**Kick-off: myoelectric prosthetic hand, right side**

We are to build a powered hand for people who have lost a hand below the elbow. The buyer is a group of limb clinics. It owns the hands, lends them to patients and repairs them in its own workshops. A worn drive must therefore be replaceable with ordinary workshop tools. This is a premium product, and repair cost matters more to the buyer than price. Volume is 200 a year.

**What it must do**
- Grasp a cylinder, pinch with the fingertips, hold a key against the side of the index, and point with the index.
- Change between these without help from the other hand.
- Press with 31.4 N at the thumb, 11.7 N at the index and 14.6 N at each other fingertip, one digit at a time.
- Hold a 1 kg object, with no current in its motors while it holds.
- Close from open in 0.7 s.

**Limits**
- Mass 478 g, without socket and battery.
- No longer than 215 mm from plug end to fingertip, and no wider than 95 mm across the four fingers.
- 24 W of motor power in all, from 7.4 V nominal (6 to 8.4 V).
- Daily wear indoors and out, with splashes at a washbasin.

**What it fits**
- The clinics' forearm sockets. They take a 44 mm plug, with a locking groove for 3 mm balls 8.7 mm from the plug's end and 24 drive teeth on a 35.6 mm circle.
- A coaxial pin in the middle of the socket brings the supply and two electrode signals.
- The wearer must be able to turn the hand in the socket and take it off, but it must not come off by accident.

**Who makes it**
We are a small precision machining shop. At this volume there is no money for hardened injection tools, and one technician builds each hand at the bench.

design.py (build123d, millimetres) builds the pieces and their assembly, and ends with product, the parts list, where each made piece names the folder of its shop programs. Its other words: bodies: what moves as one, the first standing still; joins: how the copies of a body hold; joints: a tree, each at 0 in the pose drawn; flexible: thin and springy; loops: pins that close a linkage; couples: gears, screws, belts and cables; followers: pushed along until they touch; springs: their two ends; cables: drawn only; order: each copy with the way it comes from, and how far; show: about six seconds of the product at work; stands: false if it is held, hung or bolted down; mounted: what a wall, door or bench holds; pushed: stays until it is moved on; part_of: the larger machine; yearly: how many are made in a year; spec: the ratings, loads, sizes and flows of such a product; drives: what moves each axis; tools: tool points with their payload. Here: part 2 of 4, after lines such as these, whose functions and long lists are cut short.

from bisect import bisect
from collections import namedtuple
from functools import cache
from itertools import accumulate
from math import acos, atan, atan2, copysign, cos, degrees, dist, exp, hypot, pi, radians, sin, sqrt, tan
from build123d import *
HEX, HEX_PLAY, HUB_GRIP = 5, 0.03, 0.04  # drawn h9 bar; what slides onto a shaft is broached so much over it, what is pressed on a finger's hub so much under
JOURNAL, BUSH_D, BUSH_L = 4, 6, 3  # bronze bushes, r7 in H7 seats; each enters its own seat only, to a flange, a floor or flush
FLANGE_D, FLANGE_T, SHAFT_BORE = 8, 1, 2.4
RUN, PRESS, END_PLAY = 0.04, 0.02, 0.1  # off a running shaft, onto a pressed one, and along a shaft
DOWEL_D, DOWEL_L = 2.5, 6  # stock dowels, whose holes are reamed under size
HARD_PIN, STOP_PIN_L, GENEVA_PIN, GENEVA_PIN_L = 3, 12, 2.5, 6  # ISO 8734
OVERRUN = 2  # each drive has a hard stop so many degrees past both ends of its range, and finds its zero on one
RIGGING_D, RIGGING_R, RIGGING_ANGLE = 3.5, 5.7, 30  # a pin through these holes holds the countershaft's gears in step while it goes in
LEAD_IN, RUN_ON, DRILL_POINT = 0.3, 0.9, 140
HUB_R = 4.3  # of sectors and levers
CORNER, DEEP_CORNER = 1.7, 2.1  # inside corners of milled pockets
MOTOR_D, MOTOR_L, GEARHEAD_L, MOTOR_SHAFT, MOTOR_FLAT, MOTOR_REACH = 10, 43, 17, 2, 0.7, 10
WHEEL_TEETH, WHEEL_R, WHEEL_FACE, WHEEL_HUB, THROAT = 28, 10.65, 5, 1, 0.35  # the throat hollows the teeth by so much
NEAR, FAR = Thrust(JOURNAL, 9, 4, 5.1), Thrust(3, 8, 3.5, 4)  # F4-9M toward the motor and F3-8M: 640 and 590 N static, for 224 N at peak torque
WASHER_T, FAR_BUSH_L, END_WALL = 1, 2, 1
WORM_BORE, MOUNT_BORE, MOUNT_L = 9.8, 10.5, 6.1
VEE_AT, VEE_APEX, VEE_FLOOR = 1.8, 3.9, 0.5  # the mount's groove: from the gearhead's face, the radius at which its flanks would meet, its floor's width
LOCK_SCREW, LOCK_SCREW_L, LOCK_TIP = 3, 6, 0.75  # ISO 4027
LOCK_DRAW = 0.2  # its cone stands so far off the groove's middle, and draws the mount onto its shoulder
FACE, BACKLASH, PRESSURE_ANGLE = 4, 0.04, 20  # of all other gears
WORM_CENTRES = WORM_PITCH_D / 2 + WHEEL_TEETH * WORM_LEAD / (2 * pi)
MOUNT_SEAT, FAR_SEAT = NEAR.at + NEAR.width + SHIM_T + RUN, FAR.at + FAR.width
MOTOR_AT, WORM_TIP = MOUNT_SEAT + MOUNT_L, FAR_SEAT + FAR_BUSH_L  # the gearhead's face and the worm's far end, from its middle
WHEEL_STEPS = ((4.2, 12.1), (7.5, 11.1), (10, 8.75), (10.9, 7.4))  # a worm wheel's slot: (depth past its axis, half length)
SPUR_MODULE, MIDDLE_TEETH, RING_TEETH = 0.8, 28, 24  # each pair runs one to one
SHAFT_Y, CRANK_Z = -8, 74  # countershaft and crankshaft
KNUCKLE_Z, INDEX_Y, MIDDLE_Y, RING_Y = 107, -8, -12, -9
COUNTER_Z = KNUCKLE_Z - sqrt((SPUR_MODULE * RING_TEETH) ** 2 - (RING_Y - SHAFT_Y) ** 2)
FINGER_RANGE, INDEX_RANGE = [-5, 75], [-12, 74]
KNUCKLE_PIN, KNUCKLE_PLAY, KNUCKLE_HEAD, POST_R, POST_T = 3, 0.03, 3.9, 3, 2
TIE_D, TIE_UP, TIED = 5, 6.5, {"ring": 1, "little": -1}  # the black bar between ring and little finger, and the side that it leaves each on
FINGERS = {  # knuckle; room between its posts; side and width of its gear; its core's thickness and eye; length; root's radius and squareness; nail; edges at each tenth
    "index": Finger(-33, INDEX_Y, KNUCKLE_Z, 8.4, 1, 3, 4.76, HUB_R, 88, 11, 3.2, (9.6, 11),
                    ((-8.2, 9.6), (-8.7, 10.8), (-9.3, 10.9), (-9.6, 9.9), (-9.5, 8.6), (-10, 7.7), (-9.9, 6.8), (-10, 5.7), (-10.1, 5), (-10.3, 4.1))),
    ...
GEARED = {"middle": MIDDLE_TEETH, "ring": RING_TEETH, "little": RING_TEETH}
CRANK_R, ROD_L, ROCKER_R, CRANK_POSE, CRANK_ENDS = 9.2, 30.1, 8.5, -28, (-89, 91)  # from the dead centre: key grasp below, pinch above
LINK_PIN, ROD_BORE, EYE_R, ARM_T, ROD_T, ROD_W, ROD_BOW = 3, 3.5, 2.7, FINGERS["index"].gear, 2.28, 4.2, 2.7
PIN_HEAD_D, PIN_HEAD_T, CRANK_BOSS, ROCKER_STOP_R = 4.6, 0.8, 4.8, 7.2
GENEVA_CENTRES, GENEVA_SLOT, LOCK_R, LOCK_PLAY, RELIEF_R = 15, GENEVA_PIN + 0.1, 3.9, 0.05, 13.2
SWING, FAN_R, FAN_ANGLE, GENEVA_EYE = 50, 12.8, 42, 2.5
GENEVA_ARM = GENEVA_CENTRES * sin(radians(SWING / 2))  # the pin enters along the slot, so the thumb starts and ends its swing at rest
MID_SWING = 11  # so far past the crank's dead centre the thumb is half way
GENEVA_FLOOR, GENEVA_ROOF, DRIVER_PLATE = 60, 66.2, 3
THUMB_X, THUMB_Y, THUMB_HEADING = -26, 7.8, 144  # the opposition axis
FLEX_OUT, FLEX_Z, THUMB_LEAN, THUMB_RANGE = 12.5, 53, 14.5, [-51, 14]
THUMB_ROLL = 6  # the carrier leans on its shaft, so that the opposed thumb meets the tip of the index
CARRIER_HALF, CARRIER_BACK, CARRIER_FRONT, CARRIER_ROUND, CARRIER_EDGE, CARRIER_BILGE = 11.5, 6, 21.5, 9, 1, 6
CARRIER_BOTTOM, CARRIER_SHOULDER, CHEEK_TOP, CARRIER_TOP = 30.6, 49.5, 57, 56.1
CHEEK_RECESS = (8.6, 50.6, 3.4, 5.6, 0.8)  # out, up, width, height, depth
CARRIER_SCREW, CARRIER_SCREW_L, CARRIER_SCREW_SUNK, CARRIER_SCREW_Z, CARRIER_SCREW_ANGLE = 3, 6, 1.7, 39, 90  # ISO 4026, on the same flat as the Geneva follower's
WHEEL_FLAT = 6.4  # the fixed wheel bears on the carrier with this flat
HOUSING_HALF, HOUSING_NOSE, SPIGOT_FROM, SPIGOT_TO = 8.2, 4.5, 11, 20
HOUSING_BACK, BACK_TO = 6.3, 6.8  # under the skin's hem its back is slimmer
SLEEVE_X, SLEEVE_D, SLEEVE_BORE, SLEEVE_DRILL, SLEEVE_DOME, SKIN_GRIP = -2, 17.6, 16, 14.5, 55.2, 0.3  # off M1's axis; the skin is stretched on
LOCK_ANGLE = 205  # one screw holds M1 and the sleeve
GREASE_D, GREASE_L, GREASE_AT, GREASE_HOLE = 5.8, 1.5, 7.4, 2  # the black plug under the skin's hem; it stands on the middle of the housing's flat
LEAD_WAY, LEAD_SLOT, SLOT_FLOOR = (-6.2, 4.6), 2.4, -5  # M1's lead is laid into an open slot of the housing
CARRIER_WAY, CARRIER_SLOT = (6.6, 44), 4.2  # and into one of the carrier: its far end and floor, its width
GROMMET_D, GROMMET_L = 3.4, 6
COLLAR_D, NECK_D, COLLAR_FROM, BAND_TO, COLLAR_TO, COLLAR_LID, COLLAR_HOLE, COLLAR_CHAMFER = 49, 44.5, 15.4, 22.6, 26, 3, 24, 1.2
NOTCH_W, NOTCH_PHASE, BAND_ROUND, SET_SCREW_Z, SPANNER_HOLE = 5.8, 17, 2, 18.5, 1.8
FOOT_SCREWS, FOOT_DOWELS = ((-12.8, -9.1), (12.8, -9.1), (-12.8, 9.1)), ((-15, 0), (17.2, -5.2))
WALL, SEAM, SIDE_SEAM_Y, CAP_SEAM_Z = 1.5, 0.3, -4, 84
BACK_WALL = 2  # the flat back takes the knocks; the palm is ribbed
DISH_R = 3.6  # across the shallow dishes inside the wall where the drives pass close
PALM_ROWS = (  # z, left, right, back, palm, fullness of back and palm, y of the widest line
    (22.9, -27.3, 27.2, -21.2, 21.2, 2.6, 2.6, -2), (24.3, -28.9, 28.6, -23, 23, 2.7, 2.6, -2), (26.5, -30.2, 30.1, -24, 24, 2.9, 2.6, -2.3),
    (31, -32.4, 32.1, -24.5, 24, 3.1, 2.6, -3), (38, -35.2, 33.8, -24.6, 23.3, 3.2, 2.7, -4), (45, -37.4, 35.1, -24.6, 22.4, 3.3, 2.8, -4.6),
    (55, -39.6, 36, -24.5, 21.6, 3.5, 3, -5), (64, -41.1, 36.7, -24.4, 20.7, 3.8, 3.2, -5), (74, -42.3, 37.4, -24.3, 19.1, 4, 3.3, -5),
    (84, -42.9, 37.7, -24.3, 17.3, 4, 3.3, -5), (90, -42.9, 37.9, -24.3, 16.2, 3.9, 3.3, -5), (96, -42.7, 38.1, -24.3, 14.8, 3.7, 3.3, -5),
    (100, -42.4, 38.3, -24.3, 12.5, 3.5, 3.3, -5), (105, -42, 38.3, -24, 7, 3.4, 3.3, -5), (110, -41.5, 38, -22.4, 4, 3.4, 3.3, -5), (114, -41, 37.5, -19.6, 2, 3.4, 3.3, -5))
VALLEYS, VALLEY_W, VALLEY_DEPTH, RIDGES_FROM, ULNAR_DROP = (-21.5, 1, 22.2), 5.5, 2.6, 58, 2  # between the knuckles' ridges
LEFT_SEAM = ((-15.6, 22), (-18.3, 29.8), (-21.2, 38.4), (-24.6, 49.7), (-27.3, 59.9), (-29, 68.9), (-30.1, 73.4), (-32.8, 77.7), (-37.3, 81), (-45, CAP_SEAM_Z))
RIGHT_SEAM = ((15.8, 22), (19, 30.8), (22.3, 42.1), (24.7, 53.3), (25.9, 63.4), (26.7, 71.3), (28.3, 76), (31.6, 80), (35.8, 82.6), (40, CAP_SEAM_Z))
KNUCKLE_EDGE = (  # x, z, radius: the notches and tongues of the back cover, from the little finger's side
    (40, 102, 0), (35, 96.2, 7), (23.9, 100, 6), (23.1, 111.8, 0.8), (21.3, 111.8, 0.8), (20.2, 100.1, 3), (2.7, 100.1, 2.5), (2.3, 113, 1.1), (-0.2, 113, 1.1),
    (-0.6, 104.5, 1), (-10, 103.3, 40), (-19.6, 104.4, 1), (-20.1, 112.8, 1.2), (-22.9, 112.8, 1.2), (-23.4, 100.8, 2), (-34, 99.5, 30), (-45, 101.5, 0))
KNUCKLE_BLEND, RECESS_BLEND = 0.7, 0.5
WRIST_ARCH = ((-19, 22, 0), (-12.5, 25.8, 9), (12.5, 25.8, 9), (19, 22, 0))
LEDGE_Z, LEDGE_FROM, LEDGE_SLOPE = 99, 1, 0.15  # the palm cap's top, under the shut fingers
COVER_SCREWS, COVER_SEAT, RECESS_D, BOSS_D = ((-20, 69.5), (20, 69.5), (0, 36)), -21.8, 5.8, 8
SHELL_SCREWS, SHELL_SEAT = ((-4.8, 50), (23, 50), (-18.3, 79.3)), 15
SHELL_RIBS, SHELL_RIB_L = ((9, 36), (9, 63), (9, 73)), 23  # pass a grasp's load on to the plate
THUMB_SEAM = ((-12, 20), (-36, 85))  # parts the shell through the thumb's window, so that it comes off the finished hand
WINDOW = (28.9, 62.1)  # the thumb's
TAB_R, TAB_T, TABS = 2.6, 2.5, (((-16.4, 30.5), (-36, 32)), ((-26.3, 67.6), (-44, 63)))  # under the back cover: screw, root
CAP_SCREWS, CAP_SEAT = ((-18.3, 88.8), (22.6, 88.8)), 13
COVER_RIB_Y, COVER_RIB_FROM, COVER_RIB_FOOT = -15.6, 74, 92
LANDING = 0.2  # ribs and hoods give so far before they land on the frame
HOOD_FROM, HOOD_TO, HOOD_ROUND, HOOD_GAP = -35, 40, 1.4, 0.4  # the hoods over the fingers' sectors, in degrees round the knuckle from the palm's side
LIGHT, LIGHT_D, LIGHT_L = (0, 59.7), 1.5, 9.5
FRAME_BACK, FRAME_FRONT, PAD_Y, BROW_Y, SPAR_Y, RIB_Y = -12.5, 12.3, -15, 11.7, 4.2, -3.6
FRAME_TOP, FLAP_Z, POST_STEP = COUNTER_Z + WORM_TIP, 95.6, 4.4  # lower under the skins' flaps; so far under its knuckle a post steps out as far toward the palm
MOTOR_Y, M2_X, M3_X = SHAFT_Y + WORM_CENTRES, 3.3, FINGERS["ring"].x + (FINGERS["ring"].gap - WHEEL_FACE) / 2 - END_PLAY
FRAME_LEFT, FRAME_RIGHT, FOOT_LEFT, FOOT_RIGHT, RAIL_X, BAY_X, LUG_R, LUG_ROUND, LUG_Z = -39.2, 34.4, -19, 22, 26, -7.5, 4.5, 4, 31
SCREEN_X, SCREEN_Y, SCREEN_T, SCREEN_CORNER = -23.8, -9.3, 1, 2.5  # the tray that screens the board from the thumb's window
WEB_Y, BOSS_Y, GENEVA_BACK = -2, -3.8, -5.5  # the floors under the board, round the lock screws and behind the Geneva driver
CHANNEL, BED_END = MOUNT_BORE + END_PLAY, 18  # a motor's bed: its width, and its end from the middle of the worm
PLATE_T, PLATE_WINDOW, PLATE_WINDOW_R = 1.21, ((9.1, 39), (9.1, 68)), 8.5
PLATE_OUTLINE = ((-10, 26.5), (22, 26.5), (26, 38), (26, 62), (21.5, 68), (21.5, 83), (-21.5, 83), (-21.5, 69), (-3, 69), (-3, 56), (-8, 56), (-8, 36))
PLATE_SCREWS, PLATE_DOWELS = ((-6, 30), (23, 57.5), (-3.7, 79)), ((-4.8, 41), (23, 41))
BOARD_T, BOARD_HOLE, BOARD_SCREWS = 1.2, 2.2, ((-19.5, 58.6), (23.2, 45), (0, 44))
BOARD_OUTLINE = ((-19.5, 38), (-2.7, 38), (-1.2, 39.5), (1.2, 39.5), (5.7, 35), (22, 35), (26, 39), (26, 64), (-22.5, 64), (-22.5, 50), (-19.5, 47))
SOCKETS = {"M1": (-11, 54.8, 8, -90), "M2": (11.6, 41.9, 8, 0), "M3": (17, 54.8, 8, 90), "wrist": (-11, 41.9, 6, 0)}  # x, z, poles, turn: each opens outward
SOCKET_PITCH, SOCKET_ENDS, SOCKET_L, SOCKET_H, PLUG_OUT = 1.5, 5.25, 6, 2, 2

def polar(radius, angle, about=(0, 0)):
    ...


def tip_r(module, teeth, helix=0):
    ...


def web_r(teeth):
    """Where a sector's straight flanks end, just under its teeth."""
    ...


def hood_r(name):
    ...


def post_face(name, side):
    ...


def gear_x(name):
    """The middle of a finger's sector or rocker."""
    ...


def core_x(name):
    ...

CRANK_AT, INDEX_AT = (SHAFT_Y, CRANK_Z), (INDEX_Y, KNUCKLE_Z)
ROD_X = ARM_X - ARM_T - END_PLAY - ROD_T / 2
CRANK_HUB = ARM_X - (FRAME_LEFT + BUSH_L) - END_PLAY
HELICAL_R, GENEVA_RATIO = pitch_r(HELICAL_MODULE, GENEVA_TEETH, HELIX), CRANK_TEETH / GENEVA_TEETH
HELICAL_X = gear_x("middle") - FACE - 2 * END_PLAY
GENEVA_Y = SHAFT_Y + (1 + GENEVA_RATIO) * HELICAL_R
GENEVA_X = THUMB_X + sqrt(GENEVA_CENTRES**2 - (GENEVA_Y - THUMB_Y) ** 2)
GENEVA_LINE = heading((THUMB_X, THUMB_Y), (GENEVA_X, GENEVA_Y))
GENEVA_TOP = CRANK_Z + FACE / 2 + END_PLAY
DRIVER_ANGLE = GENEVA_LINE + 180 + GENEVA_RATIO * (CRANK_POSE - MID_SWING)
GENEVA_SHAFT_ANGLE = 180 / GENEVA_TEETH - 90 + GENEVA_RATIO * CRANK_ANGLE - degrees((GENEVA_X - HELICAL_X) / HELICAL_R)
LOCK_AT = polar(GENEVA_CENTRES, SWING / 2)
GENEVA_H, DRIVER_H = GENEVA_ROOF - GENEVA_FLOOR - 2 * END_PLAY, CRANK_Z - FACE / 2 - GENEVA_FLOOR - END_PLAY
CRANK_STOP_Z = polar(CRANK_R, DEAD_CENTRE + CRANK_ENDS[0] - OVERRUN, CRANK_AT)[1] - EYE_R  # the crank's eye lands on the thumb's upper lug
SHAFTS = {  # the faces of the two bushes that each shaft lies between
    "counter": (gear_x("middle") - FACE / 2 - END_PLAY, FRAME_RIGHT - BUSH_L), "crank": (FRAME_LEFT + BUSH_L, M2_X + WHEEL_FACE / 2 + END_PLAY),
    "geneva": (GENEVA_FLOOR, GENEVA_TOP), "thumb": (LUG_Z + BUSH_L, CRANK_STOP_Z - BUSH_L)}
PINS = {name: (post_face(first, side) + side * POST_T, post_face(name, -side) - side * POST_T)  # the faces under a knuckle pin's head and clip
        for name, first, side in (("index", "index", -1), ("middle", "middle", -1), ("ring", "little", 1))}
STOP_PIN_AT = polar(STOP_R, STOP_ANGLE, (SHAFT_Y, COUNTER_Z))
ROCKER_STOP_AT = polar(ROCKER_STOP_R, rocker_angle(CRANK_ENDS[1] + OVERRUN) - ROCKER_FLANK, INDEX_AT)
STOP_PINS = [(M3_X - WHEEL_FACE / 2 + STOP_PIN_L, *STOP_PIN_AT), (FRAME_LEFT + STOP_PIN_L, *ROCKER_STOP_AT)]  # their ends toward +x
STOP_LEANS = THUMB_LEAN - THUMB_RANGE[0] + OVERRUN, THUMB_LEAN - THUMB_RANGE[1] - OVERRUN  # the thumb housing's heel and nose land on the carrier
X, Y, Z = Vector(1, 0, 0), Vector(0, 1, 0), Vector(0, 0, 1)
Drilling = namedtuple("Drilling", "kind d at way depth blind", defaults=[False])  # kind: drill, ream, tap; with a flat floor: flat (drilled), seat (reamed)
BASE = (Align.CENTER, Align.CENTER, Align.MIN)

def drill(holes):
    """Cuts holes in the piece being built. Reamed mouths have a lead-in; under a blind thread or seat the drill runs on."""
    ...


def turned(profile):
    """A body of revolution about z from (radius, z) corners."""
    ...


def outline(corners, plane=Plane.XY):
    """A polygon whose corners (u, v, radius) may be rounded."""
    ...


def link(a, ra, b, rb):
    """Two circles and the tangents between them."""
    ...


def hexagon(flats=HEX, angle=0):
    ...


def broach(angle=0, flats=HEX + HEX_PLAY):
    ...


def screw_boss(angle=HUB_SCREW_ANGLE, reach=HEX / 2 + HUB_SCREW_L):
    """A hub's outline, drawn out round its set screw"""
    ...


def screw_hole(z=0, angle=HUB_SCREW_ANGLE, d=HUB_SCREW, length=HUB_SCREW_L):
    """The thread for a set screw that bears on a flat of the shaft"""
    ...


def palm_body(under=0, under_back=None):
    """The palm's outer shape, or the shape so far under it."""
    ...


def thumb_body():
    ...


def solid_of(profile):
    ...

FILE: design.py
def shaft_profile(name):
    r, half = (JOURNAL - RUN) / 2, (SHAFTS[name][1] - SHAFTS[name][0] - END_PLAY) / 2
    end = [(3, half - 0.5), (HEX / 2 - 0.05, half), (r, half), (r, half + BUSH_L - LEAD_IN), (r - LEAD_IN, half + BUSH_L)]
    neck = GENEVA_H - DRIVER_PLATE + END_PLAY if name == "geneva" else 0  # the follower's horns pass this long journal, which stands on its seat's floor
    return [(r, -z + neck * (z <= half)) for r, z in end[::-1]] + end


def hex_shaft(name):
    """Hexagon bar with a journal at each end, drilled through to save weight; about its middle"""
    with BuildPart() as shaft:
        add(solid_of(shaft_profile(name)))
        extrude(outline(hexagon()), amount=50, both=True, mode=Mode.INTERSECT)
        Hole(SHAFT_BORE / 2)
    return shaft.part


def make_countershaft():
    return hex_shaft("counter")


def make_crankshaft():
    return hex_shaft("crank")


def make_geneva_shaft():
    return hex_shaft("geneva")


def make_thumb_shaft():
    return hex_shaft("thumb")


def plain_bush(bore, length):
    with BuildPart() as bush:
        Cylinder((BUSH_D + PRESS) / 2, length, align=BASE)
        Hole(bore / 2)
        chamfer(bush.edges().filter_by(GeomType.CIRCLE), 0.2)
    return bush.part


def make_bush():
    return plain_bush(JOURNAL, BUSH_L)


def make_worm_bush():
    return plain_bush(FAR.bore, FAR_BUSH_L)


def make_flanged_bush():
    r, out = JOURNAL / 2, (BUSH_D + PRESS) / 2
    return turned([(r, 0.2), (r + 0.2, 0), (out - LEAD_IN, 0), (out, LEAD_IN), (out, BUSH_L), (FLANGE_D / 2, BUSH_L), (FLANGE_D / 2, BUSH_L + FLANGE_T), (r, BUSH_L + FLANGE_T)])


def eye_hole(radius):
    return Drilling("ream", LINK_PIN, (radius, 0, ARM_T), -Z, ARM_T)


def lever(radius):
    """An arm along +x"""
    with BuildPart() as arm:
        extrude(link((0, 0), HUB_R, (radius, 0), EYE_R), amount=ARM_T)
        drill([eye_hole(radius)])
    return arm.part


CRANK_SCREW_HOLE = screw_hole(CRANK_HUB / 2)


def make_crank():
    with BuildPart() as crank:
        add(lever(CRANK_R))
        extrude(screw_boss(reach=CRANK_BOSS), amount=CRANK_HUB)
        broach()
        drill([CRANK_SCREW_HOLE])
    return crank.part


def make_rocker():
    with BuildPart() as rocker:
        add(lever(ROCKER_R))
        broach(flats=HEX - HUB_GRIP)
    return rocker.part


def make_rod():
    """Bowed round the hub of the open index"""
    with BuildPart() as rod:
        with BuildSketch() as shape:
            SlotArc(Edge.make_three_point_arc((0, 0), (ROD_L / 2, -ROD_BOW), (ROD_L, 0)), ROD_W)
            with Locations((0, 0), (ROD_L, 0)):
                Circle(EYE_R)
            fillet([v for v in shape.vertices() if abs(v.Y) > ROD_W / 4], EYE_R)
        extrude(amount=ROD_T / 2, both=True)
        with Locations((0, 0), (ROD_L, 0)):
            Hole(ROD_BORE / 2)
    return rod.part


PIN_NECK, PIN_SHANK = ROD_T + 2 * END_PLAY, (LINK_PIN + PRESS) / 2
LINK_PIN_PROFILE = [(PIN_HEAD_D / 2, -PIN_NECK - PIN_HEAD_T), (PIN_HEAD_D / 2, -PIN_NECK), ((ROD_BORE - RUN) / 2, -PIN_NECK), ((ROD_BORE - RUN) / 2, 0),
                    (PIN_SHANK, 0), (PIN_SHANK, ARM_T - END_PLAY - LEAD_IN), (PIN_SHANK - 0.15, ARM_T - END_PLAY)]


def make_link_pin():
    return solid_of(LINK_PIN_PROFILE)


GENEVA_PIN_HOLE = Drilling("ream", GENEVA_PIN - PRESS, (GENEVA_ARM, 0, GENEVA_H - DRIVER_PLATE), Z, DRIVER_PLATE)


def make_geneva_driver():
    """The pin's arm along +x. Under it the hub locks the follower, and is cut away where the horns pass"""
    with BuildPart() as driver:
        Cylinder(LOCK_R, DRIVER_H, align=BASE)
        with Locations((GENEVA_CENTRES, 0)):
            Cylinder(RELIEF_R, GENEVA_H - DRIVER_PLATE, align=BASE, mode=Mode.SUBTRACT)
        extrude(Plane.XY.offset(GENEVA_H) * link((0, 0), LOCK_R, (GENEVA_ARM, 0), GENEVA_EYE), amount=DRIVER_PLATE, dir=-Z)
        drill([GENEVA_PIN_HOLE])
        broach(GENEVA_SHAFT_ANGLE - DRIVER_ANGLE)
    return driver.part


FOLLOWER_ANGLE = GENEVA_LINE + SWING / 2
FOLLOWER_SCREW_ANGLE = THUMB_HEADING + CARRIER_SCREW_ANGLE - FOLLOWER_ANGLE
FOLLOWER_SCREW_HOLE = screw_hole(GENEVA_H / 2, FOLLOWER_SCREW_ANGLE)


def make_geneva_follower():
    """One slot along +x between two locking arcs; the horns between them end 1.2 thick"""
    with BuildPart() as follower:
        with BuildSketch():
            flank = FAN_ANGLE + degrees(acos(HUB_R / FAN_R))
            side = [polar(HUB_R, flank), polar(FAN_R, FAN_ANGLE), polar(2 * FAN_R, FAN_ANGLE)]
            add(outline([(0, 0), *[(x, -y) for x, y in side], *side[::-1]]))
            Circle(FAN_R, mode=Mode.INTERSECT)
            with Locations(LOCK_AT, (LOCK_AT[0], -LOCK_AT[1])):
                Circle(LOCK_R + LOCK_PLAY, mode=Mode.SUBTRACT)
            half = GENEVA_SLOT / 2
            add(link((GENEVA_CENTRES - GENEVA_ARM - 0.3, 0), half, (FAN_R, 0), half), mode=Mode.SUBTRACT)
        extrude(amount=GENEVA_H - DRIVER_PLATE - 2 * END_PLAY)
        extrude(screw_boss(FOLLOWER_SCREW_ANGLE), amount=GENEVA_H)
        broach(THUMB_HEADING - FOLLOWER_ANGLE)
        drill([FOLLOWER_SCREW_HOLE])
    return follower.part


# ================================================================ thumb
HOUSING_END, SPIGOT_D, LOCK_Z, LOCK_REACH = -WORM_TIP - END_WALL, SLEEVE_BORE - RUN, MOTOR_AT - VEE_AT - LOCK_DRAW, VEE_APEX + LOCK_DRAW + LOCK_TIP / 2 + LOCK_SCREW_L
THUMB_LOCK = Plane((*polar(LOCK_REACH, LOCK_ANGLE), LOCK_Z), z_dir=(*polar(1, LOCK_ANGLE), 0))
HOUSING_LOCK_HOLE = Drilling("tap", LOCK_SCREW, THUMB_LOCK.origin, -THUMB_LOCK.z_dir, LOCK_SCREW_L)
SLEEVE_LOCK_HOLE = Drilling("drill", LOCK_SCREW + END_PLAY, THUMB_LOCK.offset(0.5).origin - X * SLEEVE_X, -THUMB_LOCK.z_dir, 3)
HOUSING_HOLES = [Drilling("ream", BUSH_D, (-WORM_CENTRES, HOUSING_HALF, 0), -Y, 2 * HOUSING_HALF), Drilling("seat", BUSH_D, (0, 0, -FAR_SEAT), -Z, FAR_BUSH_L),
                 Drilling("flat", GREASE_D, (SLEEVE_X, HOUSING_HALF, GREASE_AT), -Y, GREASE_L),
                 Drilling("drill", GREASE_HOLE, (SLEEVE_X, HOUSING_HALF, GREASE_AT), -Y, HOUSING_HALF - 3.5)]


def worm_bores(mouth):
    """The room for a mount, a worm and its thrust bearings: (diameter, from, to)"""
    return (MOUNT_BORE, -mouth, -MOUNT_SEAT), (WORM_BORE, -MOUNT_SEAT, FAR.at), (FAR.d + 0.2, FAR.at, FAR_SEAT)


def worm_bore(mouth):
    return solid_of([(d / 2, z) for d, *ends in worm_bores(mouth) for z in ends])


@cache
def housing_block():
    """The thumb housing before its holes: about the middle of M1's worm, z up the thumb, the lug round the flexion pin toward -x."""
    with BuildPart() as housing:
        nose, heel = -WORM_CENTRES - HOUSING_NOSE, SLEEVE_X - HOUSING_HALF
        lug = [(SLEEVE_X, HOUSING_END), (SLEEVE_X, HOUSING_NOSE), (nose - 2, HOUSING_NOSE), (nose - 2, 1.5), (nose + 1, -4, 4), (heel, HOUSING_END)]
        extrude(outline(lug, Plane.XZ), amount=HOUSING_HALF, both=True)
        with BuildSketch(Plane((SLEEVE_X, 0, HOUSING_END))):
            Circle(SLEEVE_D / 2)
            Rectangle(2 * SLEEVE_D, 2 * HOUSING_HALF, mode=Mode.INTERSECT)
        extrude(amount=SPIGOT_FROM - HOUSING_END)
        with BuildSketch(Plane.XY.offset(BACK_TO)):
            with Locations((SLEEVE_X, 0)):
                Rectangle(SLEEVE_D, SLEEVE_D, align=(Align.MIN, Align.CENTER))
            add(link((-SLEEVE_D / 2, 0), 2 * HOUSING_BACK, (0, 0), HOUSING_BACK), mode=Mode.SUBTRACT)
        extrude(amount=HOUSING_END - BACK_TO, mode=Mode.SUBTRACT)
        with Locations((SLEEVE_X, 0, SPIGOT_FROM)):
            Cylinder(SPIGOT_D / 2, SPIGOT_TO - SPIGOT_FROM, align=BASE)
        for lean in STOP_LEANS:
            stop = X.rotate(Axis.Y, -lean)
            split(bisect_by=Plane(stop * (CARRIER_FLOOR - FLEX_OUT) - X * WORM_CENTRES, z_dir=stop), keep=Keep.TOP)
        half = WHEEL_FACE / 2 + END_PLAY
        for depth, end in WHEEL_STEPS:  # the wheel fills the only opening of the worm's greased chamber
            low = -end if end < WORM_TIP else -20
            slot = [(-half, low, CORNER), (half, low, CORNER), (half, end, CORNER), (-half, end, CORNER)]
            extrude(outline(slot, Plane.YZ.offset(depth - WORM_CENTRES)), amount=20, dir=-X, mode=Mode.SUBTRACT)
    return housing.part


def make_thumb_housing():
    x, y = LEAD_WAY
    with BuildPart() as housing:
        add(housing_block())
        add(worm_bore(SPIGOT_TO), rotation=(180, 0, 0), mode=Mode.SUBTRACT)
        with Locations((SLOT_FLOOR, y)):
            Box(20, LEAD_SLOT, 3 * SPIGOT_TO, align=(Align.MAX, Align.CENTER, Align.CENTER), mode=Mode.SUBTRACT)
        extrude(Plane.XY.offset(SPIGOT_TO) * link(LEAD_WAY, GROMMET_D / 2, (x - 6, y), GROMMET_D / 2), amount=GROMMET_L, dir=-Z, mode=Mode.SUBTRACT)
        drill([*HOUSING_HOLES, HOUSING_LOCK_HOLE])
    return housing.part


SLEEVE_FLOOR = MOTOR_AT + MOTOR_L + 0.3
SLEEVE_INSIDE = [(SLEEVE_BORE / 2 + LEAD_IN, SPIGOT_FROM), (SLEEVE_BORE / 2, SPIGOT_FROM + LEAD_IN), (SLEEVE_BORE / 2, SLEEVE_DOME - 1), (SLEEVE_DRILL / 2, SLEEVE_DOME)]


def make_thumb_sleeve():
    """Stands round M1 and backs the thumb's skin out to its tip"""
    r, drill_r = SLEEVE_D / 2, SLEEVE_DRILL / 2
    with BuildPart() as sleeve:
        with BuildSketch(Plane.XZ):
            with BuildLine():
                Polyline((r, SLEEVE_DOME), (r, SPIGOT_FROM), *SLEEVE_INSIDE, (drill_r, SLEEVE_FLOOR),
                         (0, SLEEVE_FLOOR + drill_r / tan(radians(DRILL_POINT / 2))), (0, SLEEVE_DOME + r))
                RadiusArc((0, SLEEVE_DOME + r), (r, SLEEVE_DOME), r)
            make_face()
        revolve(axis=Axis.Z)
        drill([SLEEVE_LOCK_HOLE])
    return sleeve.part


PIN_RUN, PIN_HEAD, PIN_DOME = (JOURNAL - RUN) / 2, (JOURNAL + PRESS) / 2, 0.6
THUMB_PIN_PROFILE = [(PIN_RUN - LEAD_IN, -CARRIER_HALF), (PIN_RUN, LEAD_IN - CARRIER_HALF), (PIN_RUN, HOUSING_HALF), (PIN_HEAD, HOUSING_HALF + 0.2), (PIN_HEAD, CARRIER_HALF)]
PIN_DOME_R = (PIN_HEAD**2 + PIN_DOME**2) / (2 * PIN_DOME)


def make_thumb_pin():
    with BuildPart() as pin:
        with BuildSketch(Plane.XZ):
            with BuildLine():
                Polyline((0, CARRIER_HALF + PIN_DOME), (0, -CARRIER_HALF), *THUMB_PIN_PROFILE)
                RadiusArc((0, CARRIER_HALF + PIN_DOME), THUMB_PIN_PROFILE[-1], PIN_DOME_R)
            make_face()
        revolve(axis=Axis.Z)
    return pin.part


def skin_room():
    """The inside of the thumb's skin, with the notch that passes the wheel"""
    r = SLEEVE_D / 2 - SKIN_GRIP
    with BuildPart() as room:
        with BuildSketch(Plane.XZ):
            with BuildLine():
                Polyline((r, SLEEVE_DOME), (r, 0), (0, 0), (0, SLEEVE_DOME + r))
                RadiusArc((0, SLEEVE_DOME + r), (r, SLEEVE_DOME), r)
            make_face()
        revolve(axis=Axis.Z)
        Box(SLEEVE_D, WHEEL_FACE + 1, WHEEL_R + 0.6, align=(Align.MAX, Align.CENTER, Align.MIN))
    return room.part


def make_thumb_skin():
    with BuildPart() as skin:
        add(thumb_body())
        add(skin_room(), mode=Mode.SUBTRACT)
    return skin.part


CARRIER_FLOOR, FORK = FLEX_OUT - WHEEL_FLAT - RUN, HOUSING_HALF + END_PLAY
CARRIER_SEAT = SHAFTS["thumb"][0] + END_PLAY
ROLLED = Pos(0, 0, FLEX_Z) * Rot(-THUMB_ROLL, 0, 0) * Pos(0, 0, -FLEX_Z)  # the cheeks' place on the upright shaft
CARRIER_SIDE = [(-CARRIER_BACK - 1, CARRIER_BOTTOM), (CARRIER_FRONT, CARRIER_BOTTOM, CARRIER_ROUND), (CARRIER_FRONT, CARRIER_SHOULDER, 2),
                (FLEX_OUT + 2, CHEEK_TOP, 4), (-CARRIER_BACK - 1, CHEEK_TOP)]
CARRIER_PIN_HOLE = Drilling("ream", JOURNAL, (FLEX_OUT, CARRIER_HALF, FLEX_Z), -Y, 2 * CARRIER_HALF)
CARRIER_SCREW_HOLE = screw_hole(CARRIER_SCREW_Z, CARRIER_SCREW_ANGLE, CARRIER_SCREW, CARRIER_SCREW_L + CARRIER_SCREW_SUNK)


@cache
def carrier_fork():
    """The carrier's cheeks and fork, square to the flexion pin."""
    with BuildPart() as fork:
        extrude(outline(CARRIER_SIDE, Plane.XZ), amount=CARRIER_HALF, both=True)
        fillet([e for f in fork.faces().filter_by(Axis.Y) for e in f.edges() if e.center().X > -CARRIER_BACK], CARRIER_EDGE)
        bilges = [(-CARRIER_HALF, 60), *[(side * CARRIER_HALF, CARRIER_BOTTOM, CARRIER_BILGE) for side in (-1, 1)], (CARRIER_HALF, 60)]
        extrude(outline(bilges, Plane.YZ), amount=30, both=True, mode=Mode.INTERSECT)
        with BuildSketch():  # its corners are relieved for the housing's heel
            add(outline([(CARRIER_FLOOR, -FORK), (30, -FORK), (30, FORK), (CARRIER_FLOOR, FORK)]))
            with Locations(*[polar(DEEP_CORNER - 0.2, -45 * side, (CARRIER_FLOOR, side * FORK)) for side in (-1, 1)]):
                Circle(DEEP_CORNER)
        extrude(amount=CHEEK_TOP, mode=Mode.SUBTRACT)
        out, up, width, height, depth = CHEEK_RECESS
        with BuildSketch(Plane.XZ.offset(-CARRIER_HALF)), Locations((out, up)):
            RectangleRounded(width, height, 1.1)
        extrude(amount=depth, mode=Mode.SUBTRACT)
        drill([CARRIER_PIN_HOLE])
    return fork.part


@cache
def carrier_back():
    """What the carrier may fill round its upright shaft."""
    with BuildPart() as back:
        with BuildSketch():  # round behind the shaft, so that it swings inside the palm
            add(link((0, 0), CARRIER_BACK, (FLEX_OUT, 0), CARRIER_HALF + 4.5))
        extrude(amount=CARRIER_TOP + 4)
        with Locations((CARRIER_FLOOR + 0.5, 0, CARRIER_TOP)):  # the face under the frame's middle lug
            Box(20, 40, 5, align=(Align.MAX, Align.CENTER, Align.MIN), mode=Mode.SUBTRACT)
        r = LUG_R + 0.5  # the step that stands on the lower lug
        knee = (r, r * tan(radians(90 - THUMB_HEADING / 2)))
        extrude(outline([(r, -15), (*knee, r), polar(20, 270 - THUMB_HEADING, knee), (-15, 15), (-15, -15)]), amount=CARRIER_SEAT, dir=Z, mode=Mode.SUBTRACT)
        y, floor = CARRIER_WAY
        extrude(Plane.XY.offset(floor) * link((-CARRIER_BACK, y), CARRIER_SLOT / 2, (CARRIER_FLOOR, LEAD_WAY[1]), CARRIER_SLOT / 2), amount=20, dir=Z, mode=Mode.SUBTRACT)
    return back.part


def make_thumb_carrier():
    with BuildPart() as carrier:
        add(carrier_fork().moved(ROLLED))
        add(carrier_back(), mode=Mode.INTERSECT)
        broach()
        drill([CARRIER_SCREW_HOLE])
    return carrier.part


# ================================================================ covers
def below_ledge(drop):
    """All that the fingers leave free as they shut."""
    z = LEDGE_Z - drop
    corners = [(-30, 0), (30, 0), (30, z + 30 * LEDGE_SLOPE), (-2, z - 2 * LEDGE_SLOPE), (-9, KNUCKLE_Z - 5), (-9, 120), (-30, 120)]
    if drop:
        floor = PALM_ROWS[0][0] + drop
        corners = [(-30, floor), (30, floor), corners[2], (LEDGE_FROM, z + LEDGE_FROM * LEDGE_SLOPE), (LEDGE_FROM, 120), (-30, 120)]
    return outline(corners, Plane.YZ)


def root_room(name):
    """What a finger's root and sector sweep, with a gap."""
    f, gap = FINGERS[name], 0.5
    left, right = f.edges[0]
    half, radius = (right - left) / 2 + gap, (tip_r(SPUR_MODULE, MIDDLE_TEETH) if name == "middle" else f.root) + gap
    arch = [((left + right) / 2 + half * copysign(abs(cos(radians(a))) ** (2 / f.square), 90 - a), radius * sin(radians(a)) ** (2 / f.square))
            for a in (2, 10, 25, 45, 65, 80, 90, 100, 115, 135, 155, 170, 178)]
    with BuildPart() as room:
        with BuildSketch(Plane.XZ):
            with BuildLine():
                Spline(*arch)
                Polyline(arch[-1], (arch[-1][0], 0), (arch[0][0], 0), arch[0])
            make_face()
        revolve(axis=Axis.X)
    return room.part.moved(Pos(f.x, f.y, f.z))


@cache
def palm_wall():
    """The hollow palm that the four covers are cut from."""
    with BuildPart() as room:
        add(palm_body(WALL, BACK_WALL))
        extrude(below_ledge(WALL), amount=50, both=True, mode=Mode.INTERSECT)
    with BuildPart() as wall:
        add(palm_body())
        extrude(below_ledge(0), amount=50, both=True, mode=Mode.INTERSECT)
        split(bisect_by=Plane.XY.offset(PALM_ROWS[-1][0] - 0.5), keep=Keep.BOTTOM)
        add(room.part, mode=Mode.SUBTRACT)
        Cylinder(NECK_D / 2 + 0.3, COLLAR_TO + 0.4, align=BASE, mode=Mode.SUBTRACT)
        extrude(outline(WRIST_ARCH, Plane.XZ), amount=30, both=True, mode=Mode.SUBTRACT)
    return wall.part


def cover_field(gap):
    """The back cover's share of the hand, seen from the back and widened by a gap."""
    left, right = [(x - gap, z - gap) for x, z in LEFT_SEAM], [(x + gap, z - gap) for x, z in RIGHT_SEAM]
    with BuildPart() as field:
        with BuildSketch(Plane.XZ.offset(-SIDE_SEAM_Y - gap)):
            with BuildLine():
                Spline(*right)
                Polyline(right[-1], (right[-1][0], 120), (left[-1][0], 120), left[-1])
                Spline(*left[::-1])
                Line(left[0], right[0])
            make_face()
        extrude(amount=30, dir=-Y)
    return field.part


def bosses(places, d, foot):
    """Bosses from the wall in to y = foot."""
    with BuildPart() as posts:
        with BuildSketch(Plane.XZ.offset(-foot)), Locations(*places):
            Circle(d / 2)
        extrude(amount=copysign(15, -foot))
        add(palm_body(WALL / 2), mode=Mode.INTERSECT)
    return posts.part


def sink_screws(places, seat):
    """Recesses and clearance holes for M2.5 screws whose heads bear at y = seat."""
    out = Y * copysign(1, seat)
    drill([Drilling("drill", d, (x, seat, z), way, 10) for x, z in places for d, way in ((RECESS_D, out), (2.9, -out))])


def tongue_ribs():
    """Carry the back cover's tongues between the fingers, and pass a knock on them to the frame"""
    with BuildPart() as ribs:
        for x in VALLEYS:
            back, thickness = (PAD_Y, BACK_WALL) if x < 0 else (FRAME_BACK, WALL)  # the frame is higher behind the index
            land, crest = back - LANDING, FRAME_BACK - LANDING
            side = [(-25, COVER_RIB_FROM), (COVER_RIB_Y, CAP_SEAM_Z), (land, COVER_RIB_FOOT), (land, FRAME_TOP), (crest, LEDGE_Z), (crest, 120), (-25, 120)]
            extrude(outline(side, Plane.YZ.offset(x)), amount=thickness / 2, both=True)
        add(palm_body(WALL / 2), mode=Mode.INTERSECT)
    return ribs.part

def make_back_cover():
    with BuildPart() as cover:
        add(palm_wall())
        add(cover_field(0), mode=Mode.INTERSECT)
        add(tongue_ribs())
        extrude(outline([*KNUCKLE_EDGE, (KNUCKLE_EDGE[-1][0], 120), (KNUCKLE_EDGE[0][0], 120)], Plane.XZ), amount=30, dir=-Y, mode=Mode.SUBTRACT)
        fillet([e for e in cover.faces().sort_by(SortBy.AREA)[-1].edges() if e.bounding_box().min.Z > CAP_SEAM_Z], KNUCKLE_BLEND)
        for name in FINGERS:
            add(root_room(name), mode=Mode.SUBTRACT)
        add(bosses(COVER_SCREWS, BOSS_D, PAD_Y))
        add(bosses([LIGHT], 4, -19))
        sink_screws(COVER_SCREWS, COVER_SEAT)
        fillet(cover.faces().sort_by(SortBy.AREA)[-1].inner_wires().edges(), RECESS_BLEND)
        drill([Drilling("drill", LIGHT_D + SEAM, (LIGHT[0], PAD_Y, LIGHT[1]), -Y, 15)])
        with Locations(on_shaft("counter", gear_x("little"))):  # the drive sector's teeth come here as the fingers shut
            Torus(web_r(RING_TEETH), DISH_R, mode=Mode.SUBTRACT)
    return cover.part


@cache
def shell_wall():
    """What wraps the palm and both edges of the hand."""
    with BuildPart() as shell:
        add(palm_wall())
        split(bisect_by=Plane.XY.offset(CAP_SEAM_Z - SEAM), keep=Keep.BOTTOM)
        add(cover_field(SEAM), mode=Mode.SUBTRACT)
        half = CARRIER_HALF + 0.8
        for angle in (THUMB_HEADING, THUMB_HEADING - SWING / 2, THUMB_HEADING - SWING):  # the thumb swings in this window
            sides = [(side * half + (z - FLEX_Z) * tan(radians(THUMB_ROLL)), z) for side in (-1, 1) for z in WINDOW[::side]]
            extrude(outline(sides, Plane(Pos(THUMB_X, THUMB_Y) * Rot(0, 0, angle) * Plane.YZ.location)), amount=40, dir=(*polar(1, angle), 0), mode=Mode.SUBTRACT)
    return shell.part


def thumb_field(gap):
    """The thumb shell's share of that wall, widened by a gap."""
    low, high = [(x + gap, z) for x, z in THUMB_SEAM]
    with BuildPart() as field:
        extrude(outline([low, high, (-50, high[1]), (-50, low[1])], Plane.XZ), amount=30, dir=Y)
        extrude(outline([(0, low[1]), (0, high[1]), (-50, high[1]), (-50, low[1])], Plane.XZ), amount=30, dir=-Y)
    return field.part


def make_palm_shell():
    with BuildPart() as ribs:
        with BuildSketch(Plane.XZ.offset(-FRAME_FRONT - PLATE_T - END_PLAY)), Locations(*SHELL_RIBS):
            Rectangle(SHELL_RIB_L, WALL)
        extrude(amount=15, dir=Y)
        add(palm_body(WALL / 2), mode=Mode.INTERSECT)
    with BuildPart() as shell:
        add(shell_wall())
        add(ribs.part)
        add(thumb_field(SEAM), mode=Mode.SUBTRACT)
        add(bosses(SHELL_SCREWS, BOSS_D, FRAME_FRONT + PLATE_T))
        sink_screws(SHELL_SCREWS, SHELL_SEAT)
    return shell.part


def make_thumb_shell():
    with BuildPart() as tabs:
        for screw, root in TABS:  # a gusset ties each tab to the wall behind it
            extrude(Plane.XZ.offset(-FRAME_BACK) * link(screw, TAB_T / 2, root, TAB_T / 2), amount=15, dir=-Y)
        add(cover_field(SEAM), mode=Mode.SUBTRACT)
        for screw, root in TABS:
            extrude(Plane.XZ.offset(-FRAME_BACK) * link(screw, TAB_R, root, TAB_R), amount=TAB_T, dir=-Y)
        add(palm_body(WALL / 2), mode=Mode.INTERSECT)
    with BuildPart() as shell:
        add(shell_wall())
        add(thumb_field(0), mode=Mode.INTERSECT)
        with Locations(on_x(ROD_X, *CRANK_AT)):  # the rod's eye and its pin's head come here in the pinch
            Torus(CRANK_R, DISH_R, mode=Mode.SUBTRACT)
        add(tabs.part)
        drill([Drilling("drill", 2.4, (x, FRAME_BACK, z), -Y, TAB_T) for (x, z), _ in TABS])
    return shell.part


def hood(name):
    """Covers a finger's sector and its mesh. Its cheeks stand before the posts, the finger's root slides over it, and the core runs in a slot"""
    f, r = FINGERS[name], hood_r(name)
    half, shut = f.gap / 2 + POST_T, 90 - FINGER_RANGE[1] - OVERRUN
    (foot, rise), toe, ledge = polar(r, HOOD_FROM), LEDGE_FROM + 1 - f.y, LEDGE_Z + LEDGE_FROM * LEDGE_SLOPE - f.z
    floor, step, post = ledge - WALL, POST_STEP + 1, POST_R + LANDING
    with BuildPart() as cover:
        Cylinder(r, 2 * half, rotation=(0, -90, 0))
        fillet(cover.edges().filter_by(GeomType.CIRCLE), HOOD_ROUND)
        extrude(outline([(0, rise), (foot, rise), (foot, ledge), (toe, ledge), (toe, floor), (0, floor)], Plane.YZ), amount=half, both=True)
        side = [(post, SEAM - POST_STEP), (step, SEAM - POST_STEP), (step, floor), (2 * r, floor), polar(2 * r, HOOD_TO), (post, post * tan(radians(HOOD_TO)))]
        extrude(outline(side, Plane.YZ), amount=half, both=True, mode=Mode.INTERSECT)
        with BuildSketch(Plane.YZ):
            with Locations((0, 0), (SHAFT_Y - f.y, COUNTER_Z - f.z)):
                Circle(r - WALL)
            Rectangle(2 * (foot - 1.5 * WALL), 2 * r)
        extrude(amount=half - WALL, both=True, mode=Mode.SUBTRACT)
        with BuildSketch(Plane.YZ.offset(core_x(name) - f.x)):
            for angle in (shut - OVERRUN, HOOD_TO):
                add(link((0, 0), f.eye + SEAM, polar(2 * r, angle), f.eye + SEAM))
        extrude(amount=f.core / 2 + SEAM, both=True, mode=Mode.SUBTRACT)
        if name in TIED:
            tie = polar(TIE_UP, shut)
            with BuildSketch(Plane.YZ):
                SlotArc(Edge.make_three_point_arc(tie, polar(TIE_UP, HOOD_TO), (0, TIE_UP)), TIE_D + 2 * SEAM)
                add(link((0, tie[1]), TIE_D / 2 + SEAM, tie, TIE_D / 2 + SEAM))
            extrude(amount=TIED[name] * half, mode=Mode.SUBTRACT)
    return cover.part.moved(Pos(f.x, f.y, f.z))


def make_palm_cap():
    """Closes the palm under the fingers"""
    with BuildPart() as cap:
        add(palm_wall())
        split(bisect_by=Plane.XY.offset(CAP_SEAM_Z), keep=Keep.TOP)
        split(bisect_by=Plane.XZ.offset(-SIDE_SEAM_Y - SEAM), keep=Keep.BOTTOM)
        with BuildSketch(Plane((FINGERS["index"].x, 0, LEDGE_Z - 4))):  # for the index rod
            RectangleRounded(9, 11, 1.5)
        extrude(amount=8, mode=Mode.SUBTRACT)
        for name in GEARED:
            add(hood(name))
        add(bosses(CAP_SCREWS, BOSS_D, BROW_Y))
        sink_screws(CAP_SCREWS, CAP_SEAT)
    return cap.part


def make_light_pipe():
    with BuildPart() as pipe:
        Cylinder(LIGHT_D / 2, LIGHT_L, align=BASE)
    return pipe.part


# ================================================================ frame, plate and board
FOOT_TOP, BAY_TOP, LUG_X, M2_TOP = SHAFTS["thumb"][0], CARRIER_TOP + END_PLAY, THUMB_X - LUG_R, CRANK_Z + WORM_TIP + END_WALL
BED_Y, WHEEL_SLOT_X, CRANK_WALL = MOTOR_Y - CHANNEL / 2, M2_X - WHEEL_FACE / 2 - WHEEL_HUB - END_PLAY, SHAFTS["crank"][1] + BUSH_L
HELICAL_SLOT_X, HELICAL_SLOT_DEPTH, HELICAL_SLOT_HALF, BREAK_HALF = HELICAL_X - FACE / 2 - END_PLAY, 7.2, 9.7, 1.8
WORM_PLACES = [Plane((x, MOTOR_Y, z), x_dir=-Y, z_dir=Z).location for x, z in ((M2_X, CRANK_Z), (M3_X, COUNTER_Z))]
LOCK_SCREWS = [(place.position.X, place.position.Z - LOCK_Z) for place in WORM_PLACES]


def gear_slot(left, right, z, steps, radius=CORNER):
    return [(left, right, z - half, z + half, SHAFT_Y + depth, radius) for depth, half in steps]


def post_back(name, side):
    return post_face(name, side) + side * POST_T


BACK_POCKETS = [  # left, right, bottom, top, y of the floor, corner radius
    (BAY_X + SCREEN_T, 40, LUG_Z, 57.5, WEB_Y, CORNER), (BAY_X + SCREEN_T, 16.8, 50, 64.5, -7.5, CORNER), (-17.2, 0, BAY_TOP + SCREEN_T, 64.5, -7.5, CORNER),  # under the board
    (SCREEN_X + SCREEN_T, 0, FOOT_TOP, BAY_TOP, SCREEN_Y - SCREEN_T, CORNER), (-17.2, 0, 50, 64.5, SCREEN_Y - SCREEN_T, CORNER), (-9.5, 0, 20, 40, SCREEN_Y - SCREEN_T, CORNER),
    (WHEEL_SLOT_X, 16.8, 50, 68, BOSS_Y, CORNER), (7, 40, 50, 66.3, WEB_Y, CORNER),  # round M2's lock screw
    (-9.5, 9.5, 20, FOOT_TOP - SCREEN_T, WEB_Y, CORNER), (4, 19.5, FOOT_TOP, 54, 1, DEEP_CORNER), (10.5, 19.5, 48, 64.5, 1, DEEP_CORNER),  # ways for the leads and their plugs
    (-40, FOOT_LEFT, 25, 36, 1, CORNER), (-40, SCREEN_X, 50, 63.5, 1, CORNER),  # behind the thumb's lugs
    (CRANK_WALL, 16.8, 60, 81, BOSS_Y, CORNER), (12, 40, CRANK_Z - 1.4, STOP_PIN_AT[1] - HARD_PIN, BOSS_Y, CORNER),  # the crankshaft's inner bush, and its drift
    (STOP_PINS[0][0], 40, 74, STOP_PIN_AT[1] + 2.8, -8.6, CORNER),  # the stop pin's way in
    (post_back("index", 1), -15.6, CRANK_Z - 1.4, 93.4, WEB_Y, CORNER), (23.2, 40, 60, STOP_PIN_AT[1] - HARD_PIN, 0.6, CORNER),  # to save weight
    (-7.1, -2.3, 60, 79, BOSS_Y, CORNER), (post_back("middle", 1), post_back("ring", -1), 87.5, 93.4, 2.9, DEEP_CORNER),
    (post_back("ring", 1), post_back("little", -1), 84.6, 93.4, 0.6, CORNER),
    *gear_slot(SHAFTS["crank"][0], post_face("index", 1), CRANK_Z, ((CRANK_BOSS + END_PLAY, CRANK_BOSS + CORNER - END_PLAY),)),  # the crank's hub
    *gear_slot(WHEEL_SLOT_X, SHAFTS["crank"][1], CRANK_Z, WHEEL_STEPS),
    *gear_slot(HELICAL_SLOT_X, SHAFTS["counter"][0], CRANK_Z, ((HELICAL_SLOT_DEPTH, HELICAL_SLOT_HALF), (8.6, 6))),
    *gear_slot(HELICAL_SLOT_X, post_face("middle", 1), CRANK_Z + HELICAL_SLOT_HALF - BREAK_HALF, ((HELICAL_SLOT_DEPTH, BREAK_HALF),)),  # breaks through to the middle sector's slot
    *gear_slot(SHAFTS["counter"][0], post_face("middle", 1), COUNTER_Z + 4, ((12.3, 11.5),), DEEP_CORNER),
    *gear_slot(CRANK_WALL, post_face("ring", 1), COUNTER_Z, WHEEL_STEPS),
    *gear_slot(post_face("ring", -1), gear_x("ring") + FACE / 2 + 0.3, COUNTER_Z + 3, ((10.9, 10),)),
    *gear_slot(post_face("little", -1), SHAFTS["counter"][1], COUNTER_Z + 3, ((10.9, 10),))]
FRONT_POCKETS = [
    (M2_X - CHANNEL / 2, M3_X + CHANNEL / 2, 20, CRANK_Z - BED_END, BED_Y, CORNER),  # the motors' beds, and a groove for M3's lead
    (M3_X - CHANNEL / 2, M3_X + CHANNEL / 2, 50, COUNTER_Z - BED_END, BED_Y, CORNER), (M3_X - 2, M3_X + 2, 20, 40, -2.5, CORNER),
    (-45, BAY_X, FOOT_TOP, BAY_TOP, SCREEN_Y, SCREEN_CORNER),  # the thumb's bay
    (-45, -2.5, GENEVA_FLOOR, GENEVA_ROOF, GENEVA_BACK, DEEP_CORNER), (-8, -2.5, 62, GENEVA_ROOF + CORNER, 2, CORNER),  # Geneva
    (GENEVA_X - 7.1, GENEVA_X + 7.1, 62, GENEVA_TOP, -1.4, CORNER),  # its helical gear
    (SHAFTS["crank"][0], post_face("index", 1), CRANK_STOP_Z, 101, FRAME_BACK, DEEP_CORNER),  # crank and rod
    (-15.8, 8.5, M2_TOP, 100, SPAR_Y, CORNER), (-15.8, post_face("middle", 1), M2_TOP, 100, 0, CORNER), (18, 40, 20, 35, SPAR_Y, CORNER),  # to save weight
    (-45, -21, CRANK_STOP_Z, 110, RIB_Y, DEEP_CORNER), (-45, LUG_X, 60, 100, RIB_Y, CORNER), (-45, -7, 92, 110, RIB_Y, CORNER),  # the palm's rounded edges
    (25.2, 45, 70, 100, SPAR_Y, CORNER), (21.2, 45, 61, 85.8, SPAR_Y, CORNER), (20.8, 45, 92, 100, SPAR_Y, CORNER), (-45, 45, M2_TOP, 100, BROW_Y, CORNER)]
FRAME_HOLES = [
    *[Drilling("ream", KNUCKLE_PIN, (head, *FINGERS[name][1:3]), X * copysign(1, clip - head), abs(clip - head)) for name, (head, clip) in PINS.items()],
    Drilling("ream", HARD_PIN - PRESS, STOP_PINS[0], -X, STOP_PIN_L - WHEEL_FACE),
    Drilling("ream", HARD_PIN - PRESS, (FRAME_LEFT, *ROCKER_STOP_AT), X, post_back("index", 1) - FRAME_LEFT),
    Drilling("drill", RIGGING_D, (FRAME_RIGHT, *polar(RIGGING_R, RIGGING_ANGLE, (SHAFT_Y, COUNTER_Z))), -X, FRAME_RIGHT - post_face("middle", 1)),
    Drilling("drill", 5, (FRAME_LEFT, SHAFT_Y, COUNTER_Z), X, SHAFTS["counter"][0] - BUSH_L - FRAME_LEFT),  # for a drift, to the countershaft and its bush
    Drilling("ream", BUSH_D, (FRAME_LEFT, SHAFT_Y, CRANK_Z), X, SHAFTS["crank"][1] + BUSH_L - FRAME_LEFT),
    Drilling("seat", BUSH_D, (FRAME_RIGHT, SHAFT_Y, COUNTER_Z), -X, FRAME_RIGHT - SHAFTS["counter"][0] + BUSH_L),
    Drilling("ream", BUSH_D, (THUMB_X, THUMB_Y, LUG_Z), Z, CRANK_STOP_Z - LUG_Z),
    Drilling("flat", FLANGE_D + 0.4, (GENEVA_X, GENEVA_Y, COUNTER_Z), -Z, COUNTER_Z - GENEVA_TOP - BUSH_L),
    Drilling("seat", BUSH_D, (GENEVA_X, GENEVA_Y, GENEVA_TOP + BUSH_L), -Z, GENEVA_TOP - GENEVA_FLOOR + 2 * BUSH_L),
    Drilling("seat", BUSH_D, (M2_X, MOTOR_Y, CRANK_Z + FAR_SEAT), Z, FAR_BUSH_L), Drilling("ream", BUSH_D, (M3_X, MOTOR_Y, COUNTER_Z + FAR_SEAT), Z, FAR_BUSH_L),
    *[Drilling("tap", LOCK_SCREW, (x, BOSS_Y, z), Y, BED_Y + 0.5 - BOSS_Y) for x, z in LOCK_SCREWS],
    # The timing mark: the Geneva pin stands over it when the crank lies on its stop.
    Drilling("drill", 1, (polar(GENEVA_ARM, GENEVA_LINE + 180 + GENEVA_RATIO * (CRANK_ENDS[0] - OVERRUN - MID_SWING))[0] + GENEVA_X, FRAME_FRONT, 57.4), -Y, 0.1, True),
    *[Drilling("tap", 3, (x, y, COLLAR_TO), Z, (FOOT_TOP if x < 0 else LUG_Z) - COLLAR_TO) for x, y in FOOT_SCREWS],
    *[Drilling("ream", DOWEL_D - PRESS, (x, y, COLLAR_TO), Z, DOWEL_L - COLLAR_LID, True) for x, y in FOOT_DOWELS],
    *[Drilling("tap", 2.5, (x, PAD_Y, z), Y, 6, True) for x, z in COVER_SCREWS],
    *[Drilling("tap", 2, (x, FRAME_BACK, z), Y, 4.5, True) for x, z in (*BOARD_SCREWS, *(screw for screw, _ in TABS))],
    *[Drilling("tap", 2, (x, FRAME_FRONT, z), -Y, 4.5, True) for x, z in PLATE_SCREWS],
    *[Drilling("ream", DOWEL_D - PRESS, (x, FRAME_FRONT, z), -Y, DOWEL_L - PLATE_T, True) for x, z in PLATE_DOWELS],
    *[Drilling("tap", 2.5, (x, FRAME_FRONT, z), -Y, 7, True) for x, z in SHELL_SCREWS],
    *[Drilling("tap", 2.5, (x, BROW_Y, z), -Y, 7.5, True) for x, z in CAP_SCREWS]]


def frame_outline():
    corners = [(FRAME_LEFT, GENEVA_ROOF), (LUG_X, GENEVA_ROOF, DEEP_CORNER), (LUG_X, BAY_TOP), (SCREEN_X, BAY_TOP, SCREEN_CORNER), (SCREEN_X, FOOT_TOP, SCREEN_CORNER),
               (LUG_X, FOOT_TOP), (LUG_X, LUG_Z), (FOOT_LEFT, LUG_Z, 3.3), (FOOT_LEFT, COLLAR_TO), (FOOT_RIGHT, COLLAR_TO), (RAIL_X, 38),
               (RAIL_X, 66, 4), (FRAME_RIGHT, 76), (FRAME_RIGHT, 95), (post_back("little", 1), 101), (post_back("little", 1), 115),
               (post_face("little", 1), 115), (post_face("little", 1), 102, CORNER), (SHAFTS["counter"][1], FRAME_TOP)]
    for name, side in (("little", -1), ("ring", 1), ("ring", -1), ("middle", 1), ("middle", -1), ("index", 1)):
        face, back = post_face(name, side), post_back(name, side)
        corners += [(back, FLAP_Z, CORNER), (back, 115), (face, 115), (face, FRAME_TOP, CORNER)][::side]
    return corners + [(post_face("index", -1), FRAME_TOP, CORNER), (post_face("index", -1), 115), (FRAME_LEFT, 115)]


@cache
def frame_block():
    """The frame before its holes."""
    with BuildPart() as frame:
        extrude(outline(frame_outline(), Plane.XZ.offset(-FRAME_FRONT)), amount=FRAME_FRONT - PAD_Y, dir=-Y)
        with BuildSketch(Plane.XZ.offset(-FRAME_BACK)):  # the back stays high behind the index and middle knuckles, and over the stop pin
            Rectangle(100, 240)
            edge = post_back("middle", 1)
            add(outline([(-50, 88), (-20, 88), (-20, 84), (edge, 84), (edge, 93.4), (0, 93.4), (0, 120), (-22, 120), (-22, FLAP_Z + 1), (-50, FLAP_Z + 1)]), mode=Mode.SUBTRACT)
            with Locations((STOP_PINS[0][0], STOP_PIN_AT[1])):
                Rectangle(STOP_PINS[0][0] - post_face("ring", 1), 2 * HARD_PIN, align=(Align.MAX, Align.CENTER), mode=Mode.SUBTRACT)
        extrude(amount=5, mode=Mode.SUBTRACT)
        for name, (left, right) in {"index": (-40, -22), "middle": (-22, 1), "ring": (1, 40)}.items():  # the posts, seen from the side
            f = FINGERS[name]
            step = f.y + POST_STEP, f.z - POST_STEP
            with BuildSketch(Plane.YZ.offset(left)):
                add(outline([(-20, FRAME_TOP), (f.y, FRAME_TOP), (f.y, step[1]), step, (step[0], FRAME_TOP), (20, FRAME_TOP), (20, 120), (-20, 120)]))
                add(link((f.y, 80), POST_R, (f.y, f.z), POST_R), mode=Mode.SUBTRACT)
            extrude(amount=right - left, mode=Mode.SUBTRACT)
        for pockets, way in ((BACK_POCKETS, -Y), (FRONT_POCKETS, Y)):
            for left, right, bottom, top, floor, radius in pockets:
                with BuildSketch(Plane.XZ.offset(-floor)), Locations(((left + right) / 2, (bottom + top) / 2)):
                    RectangleRounded(right - left, top - bottom, radius)
                extrude(amount=30, dir=way, mode=Mode.SUBTRACT)
        with BuildSketch(Plane.XZ.offset(-WEB_Y)):  # a rib and a post for the lower screws of cover and board
            add(link(COVER_SCREWS[-1], 3, BOARD_SCREWS[-1], 2.2))
            with Locations(BOARD_SCREWS[1]):
                Circle(2.2)
        extrude(amount=WEB_Y - FRAME_BACK)
        with BuildSketch(Plane.XZ.offset(-FRAME_BACK)), Locations(*COVER_SCREWS):
            Circle(3)
        extrude(amount=FRAME_BACK - PAD_Y)
        with BuildSketch(Plane((LUG_X + LUG_ROUND, FRAME_FRONT - LUG_ROUND, LUG_Z))):  # the thumb swings round this edge of its lugs
            Rectangle(LUG_ROUND + 1, LUG_ROUND + 1, align=(Align.MAX, Align.MIN))
            Circle(LUG_ROUND, mode=Mode.SUBTRACT)
        extrude(amount=CRANK_STOP_Z - LUG_Z, mode=Mode.SUBTRACT)
    return frame.part


def make_frame():
    with BuildPart() as frame:
        add(frame_block())
        for place in WORM_PLACES:
            add(worm_bore(BED_END + CORNER).moved(place), mode=Mode.SUBTRACT)
        drill(FRAME_HOLES)
    return frame.part


def make_carrier_plate():
    with BuildPart() as plate:
        extrude(outline([(*c, 2) for c in PLATE_OUTLINE]), amount=PLATE_T, dir=Z)
        extrude(link(PLATE_WINDOW[0], PLATE_WINDOW_R, PLATE_WINDOW[1], PLATE_WINDOW_R), amount=PLATE_T, dir=Z, mode=Mode.SUBTRACT)
        for places, d in ((PLATE_SCREWS, 2.4), (PLATE_DOWELS, DOWEL_D + END_PLAY), (SHELL_SCREWS, 2.9)):
            with Locations(*places):
                Hole(d / 2)
    return plate.part


def make_controller():
    with BuildPart() as board:
        extrude(outline(BOARD_OUTLINE), amount=BOARD_T, dir=Z)
        with Locations(*BOARD_SCREWS):
            Hole(BOARD_HOLE / 2)
    return board.part


def socket_width(poles):
    return SOCKET_PITCH * poles + SOCKET_ENDS


def lead_plug(poles, grip=PRESS):
    """A keyed 1.5 mm plug, placed as in its socket; the lead leaves toward -y."""
    with BuildPart() as plug:
        with Locations((0, -PLUG_OUT, 0.3)):
            Box(socket_width(poles) - 3 + grip, SOCKET_L, SOCKET_H - 0.6, align=BASE)
        with Locations((2, -PLUG_OUT, 0.3)):
            Box(1.5, SOCKET_L, SOCKET_H - 0.3, align=BASE)
    return plug.part


def lead_socket(poles):
    with BuildPart() as socket:
        Box(socket_width(poles), SOCKET_L, SOCKET_H, align=BASE)
        add(lead_plug(poles, 0), mode=Mode.SUBTRACT)
    return socket.part


def make_motor_socket():
    return lead_socket(SOCKETS["M1"][2])


def make_motor_plug():
    return lead_plug(SOCKETS["M1"][2])


def make_supply_socket():
    return lead_socket(SOCKETS["wrist"][2])


def make_supply_plug():
    return lead_plug(SOCKETS["wrist"][2])


# ================================================================ wrist
def radial(radius, angle, z):
    """A place on the wrist, by its angle from the middle of the back; its z axis points outward."""
    return Plane((*polar(radius, angle - 90), z), z_dir=(*polar(1, angle - 90), 0))


NOTCH_ANGLES = [NOTCH_PHASE + 90 * k for k in range(4)]
SET_SCREW_ANGLES = [NOTCH_PHASE + 22.5 + 45 * k for k in range(8)]
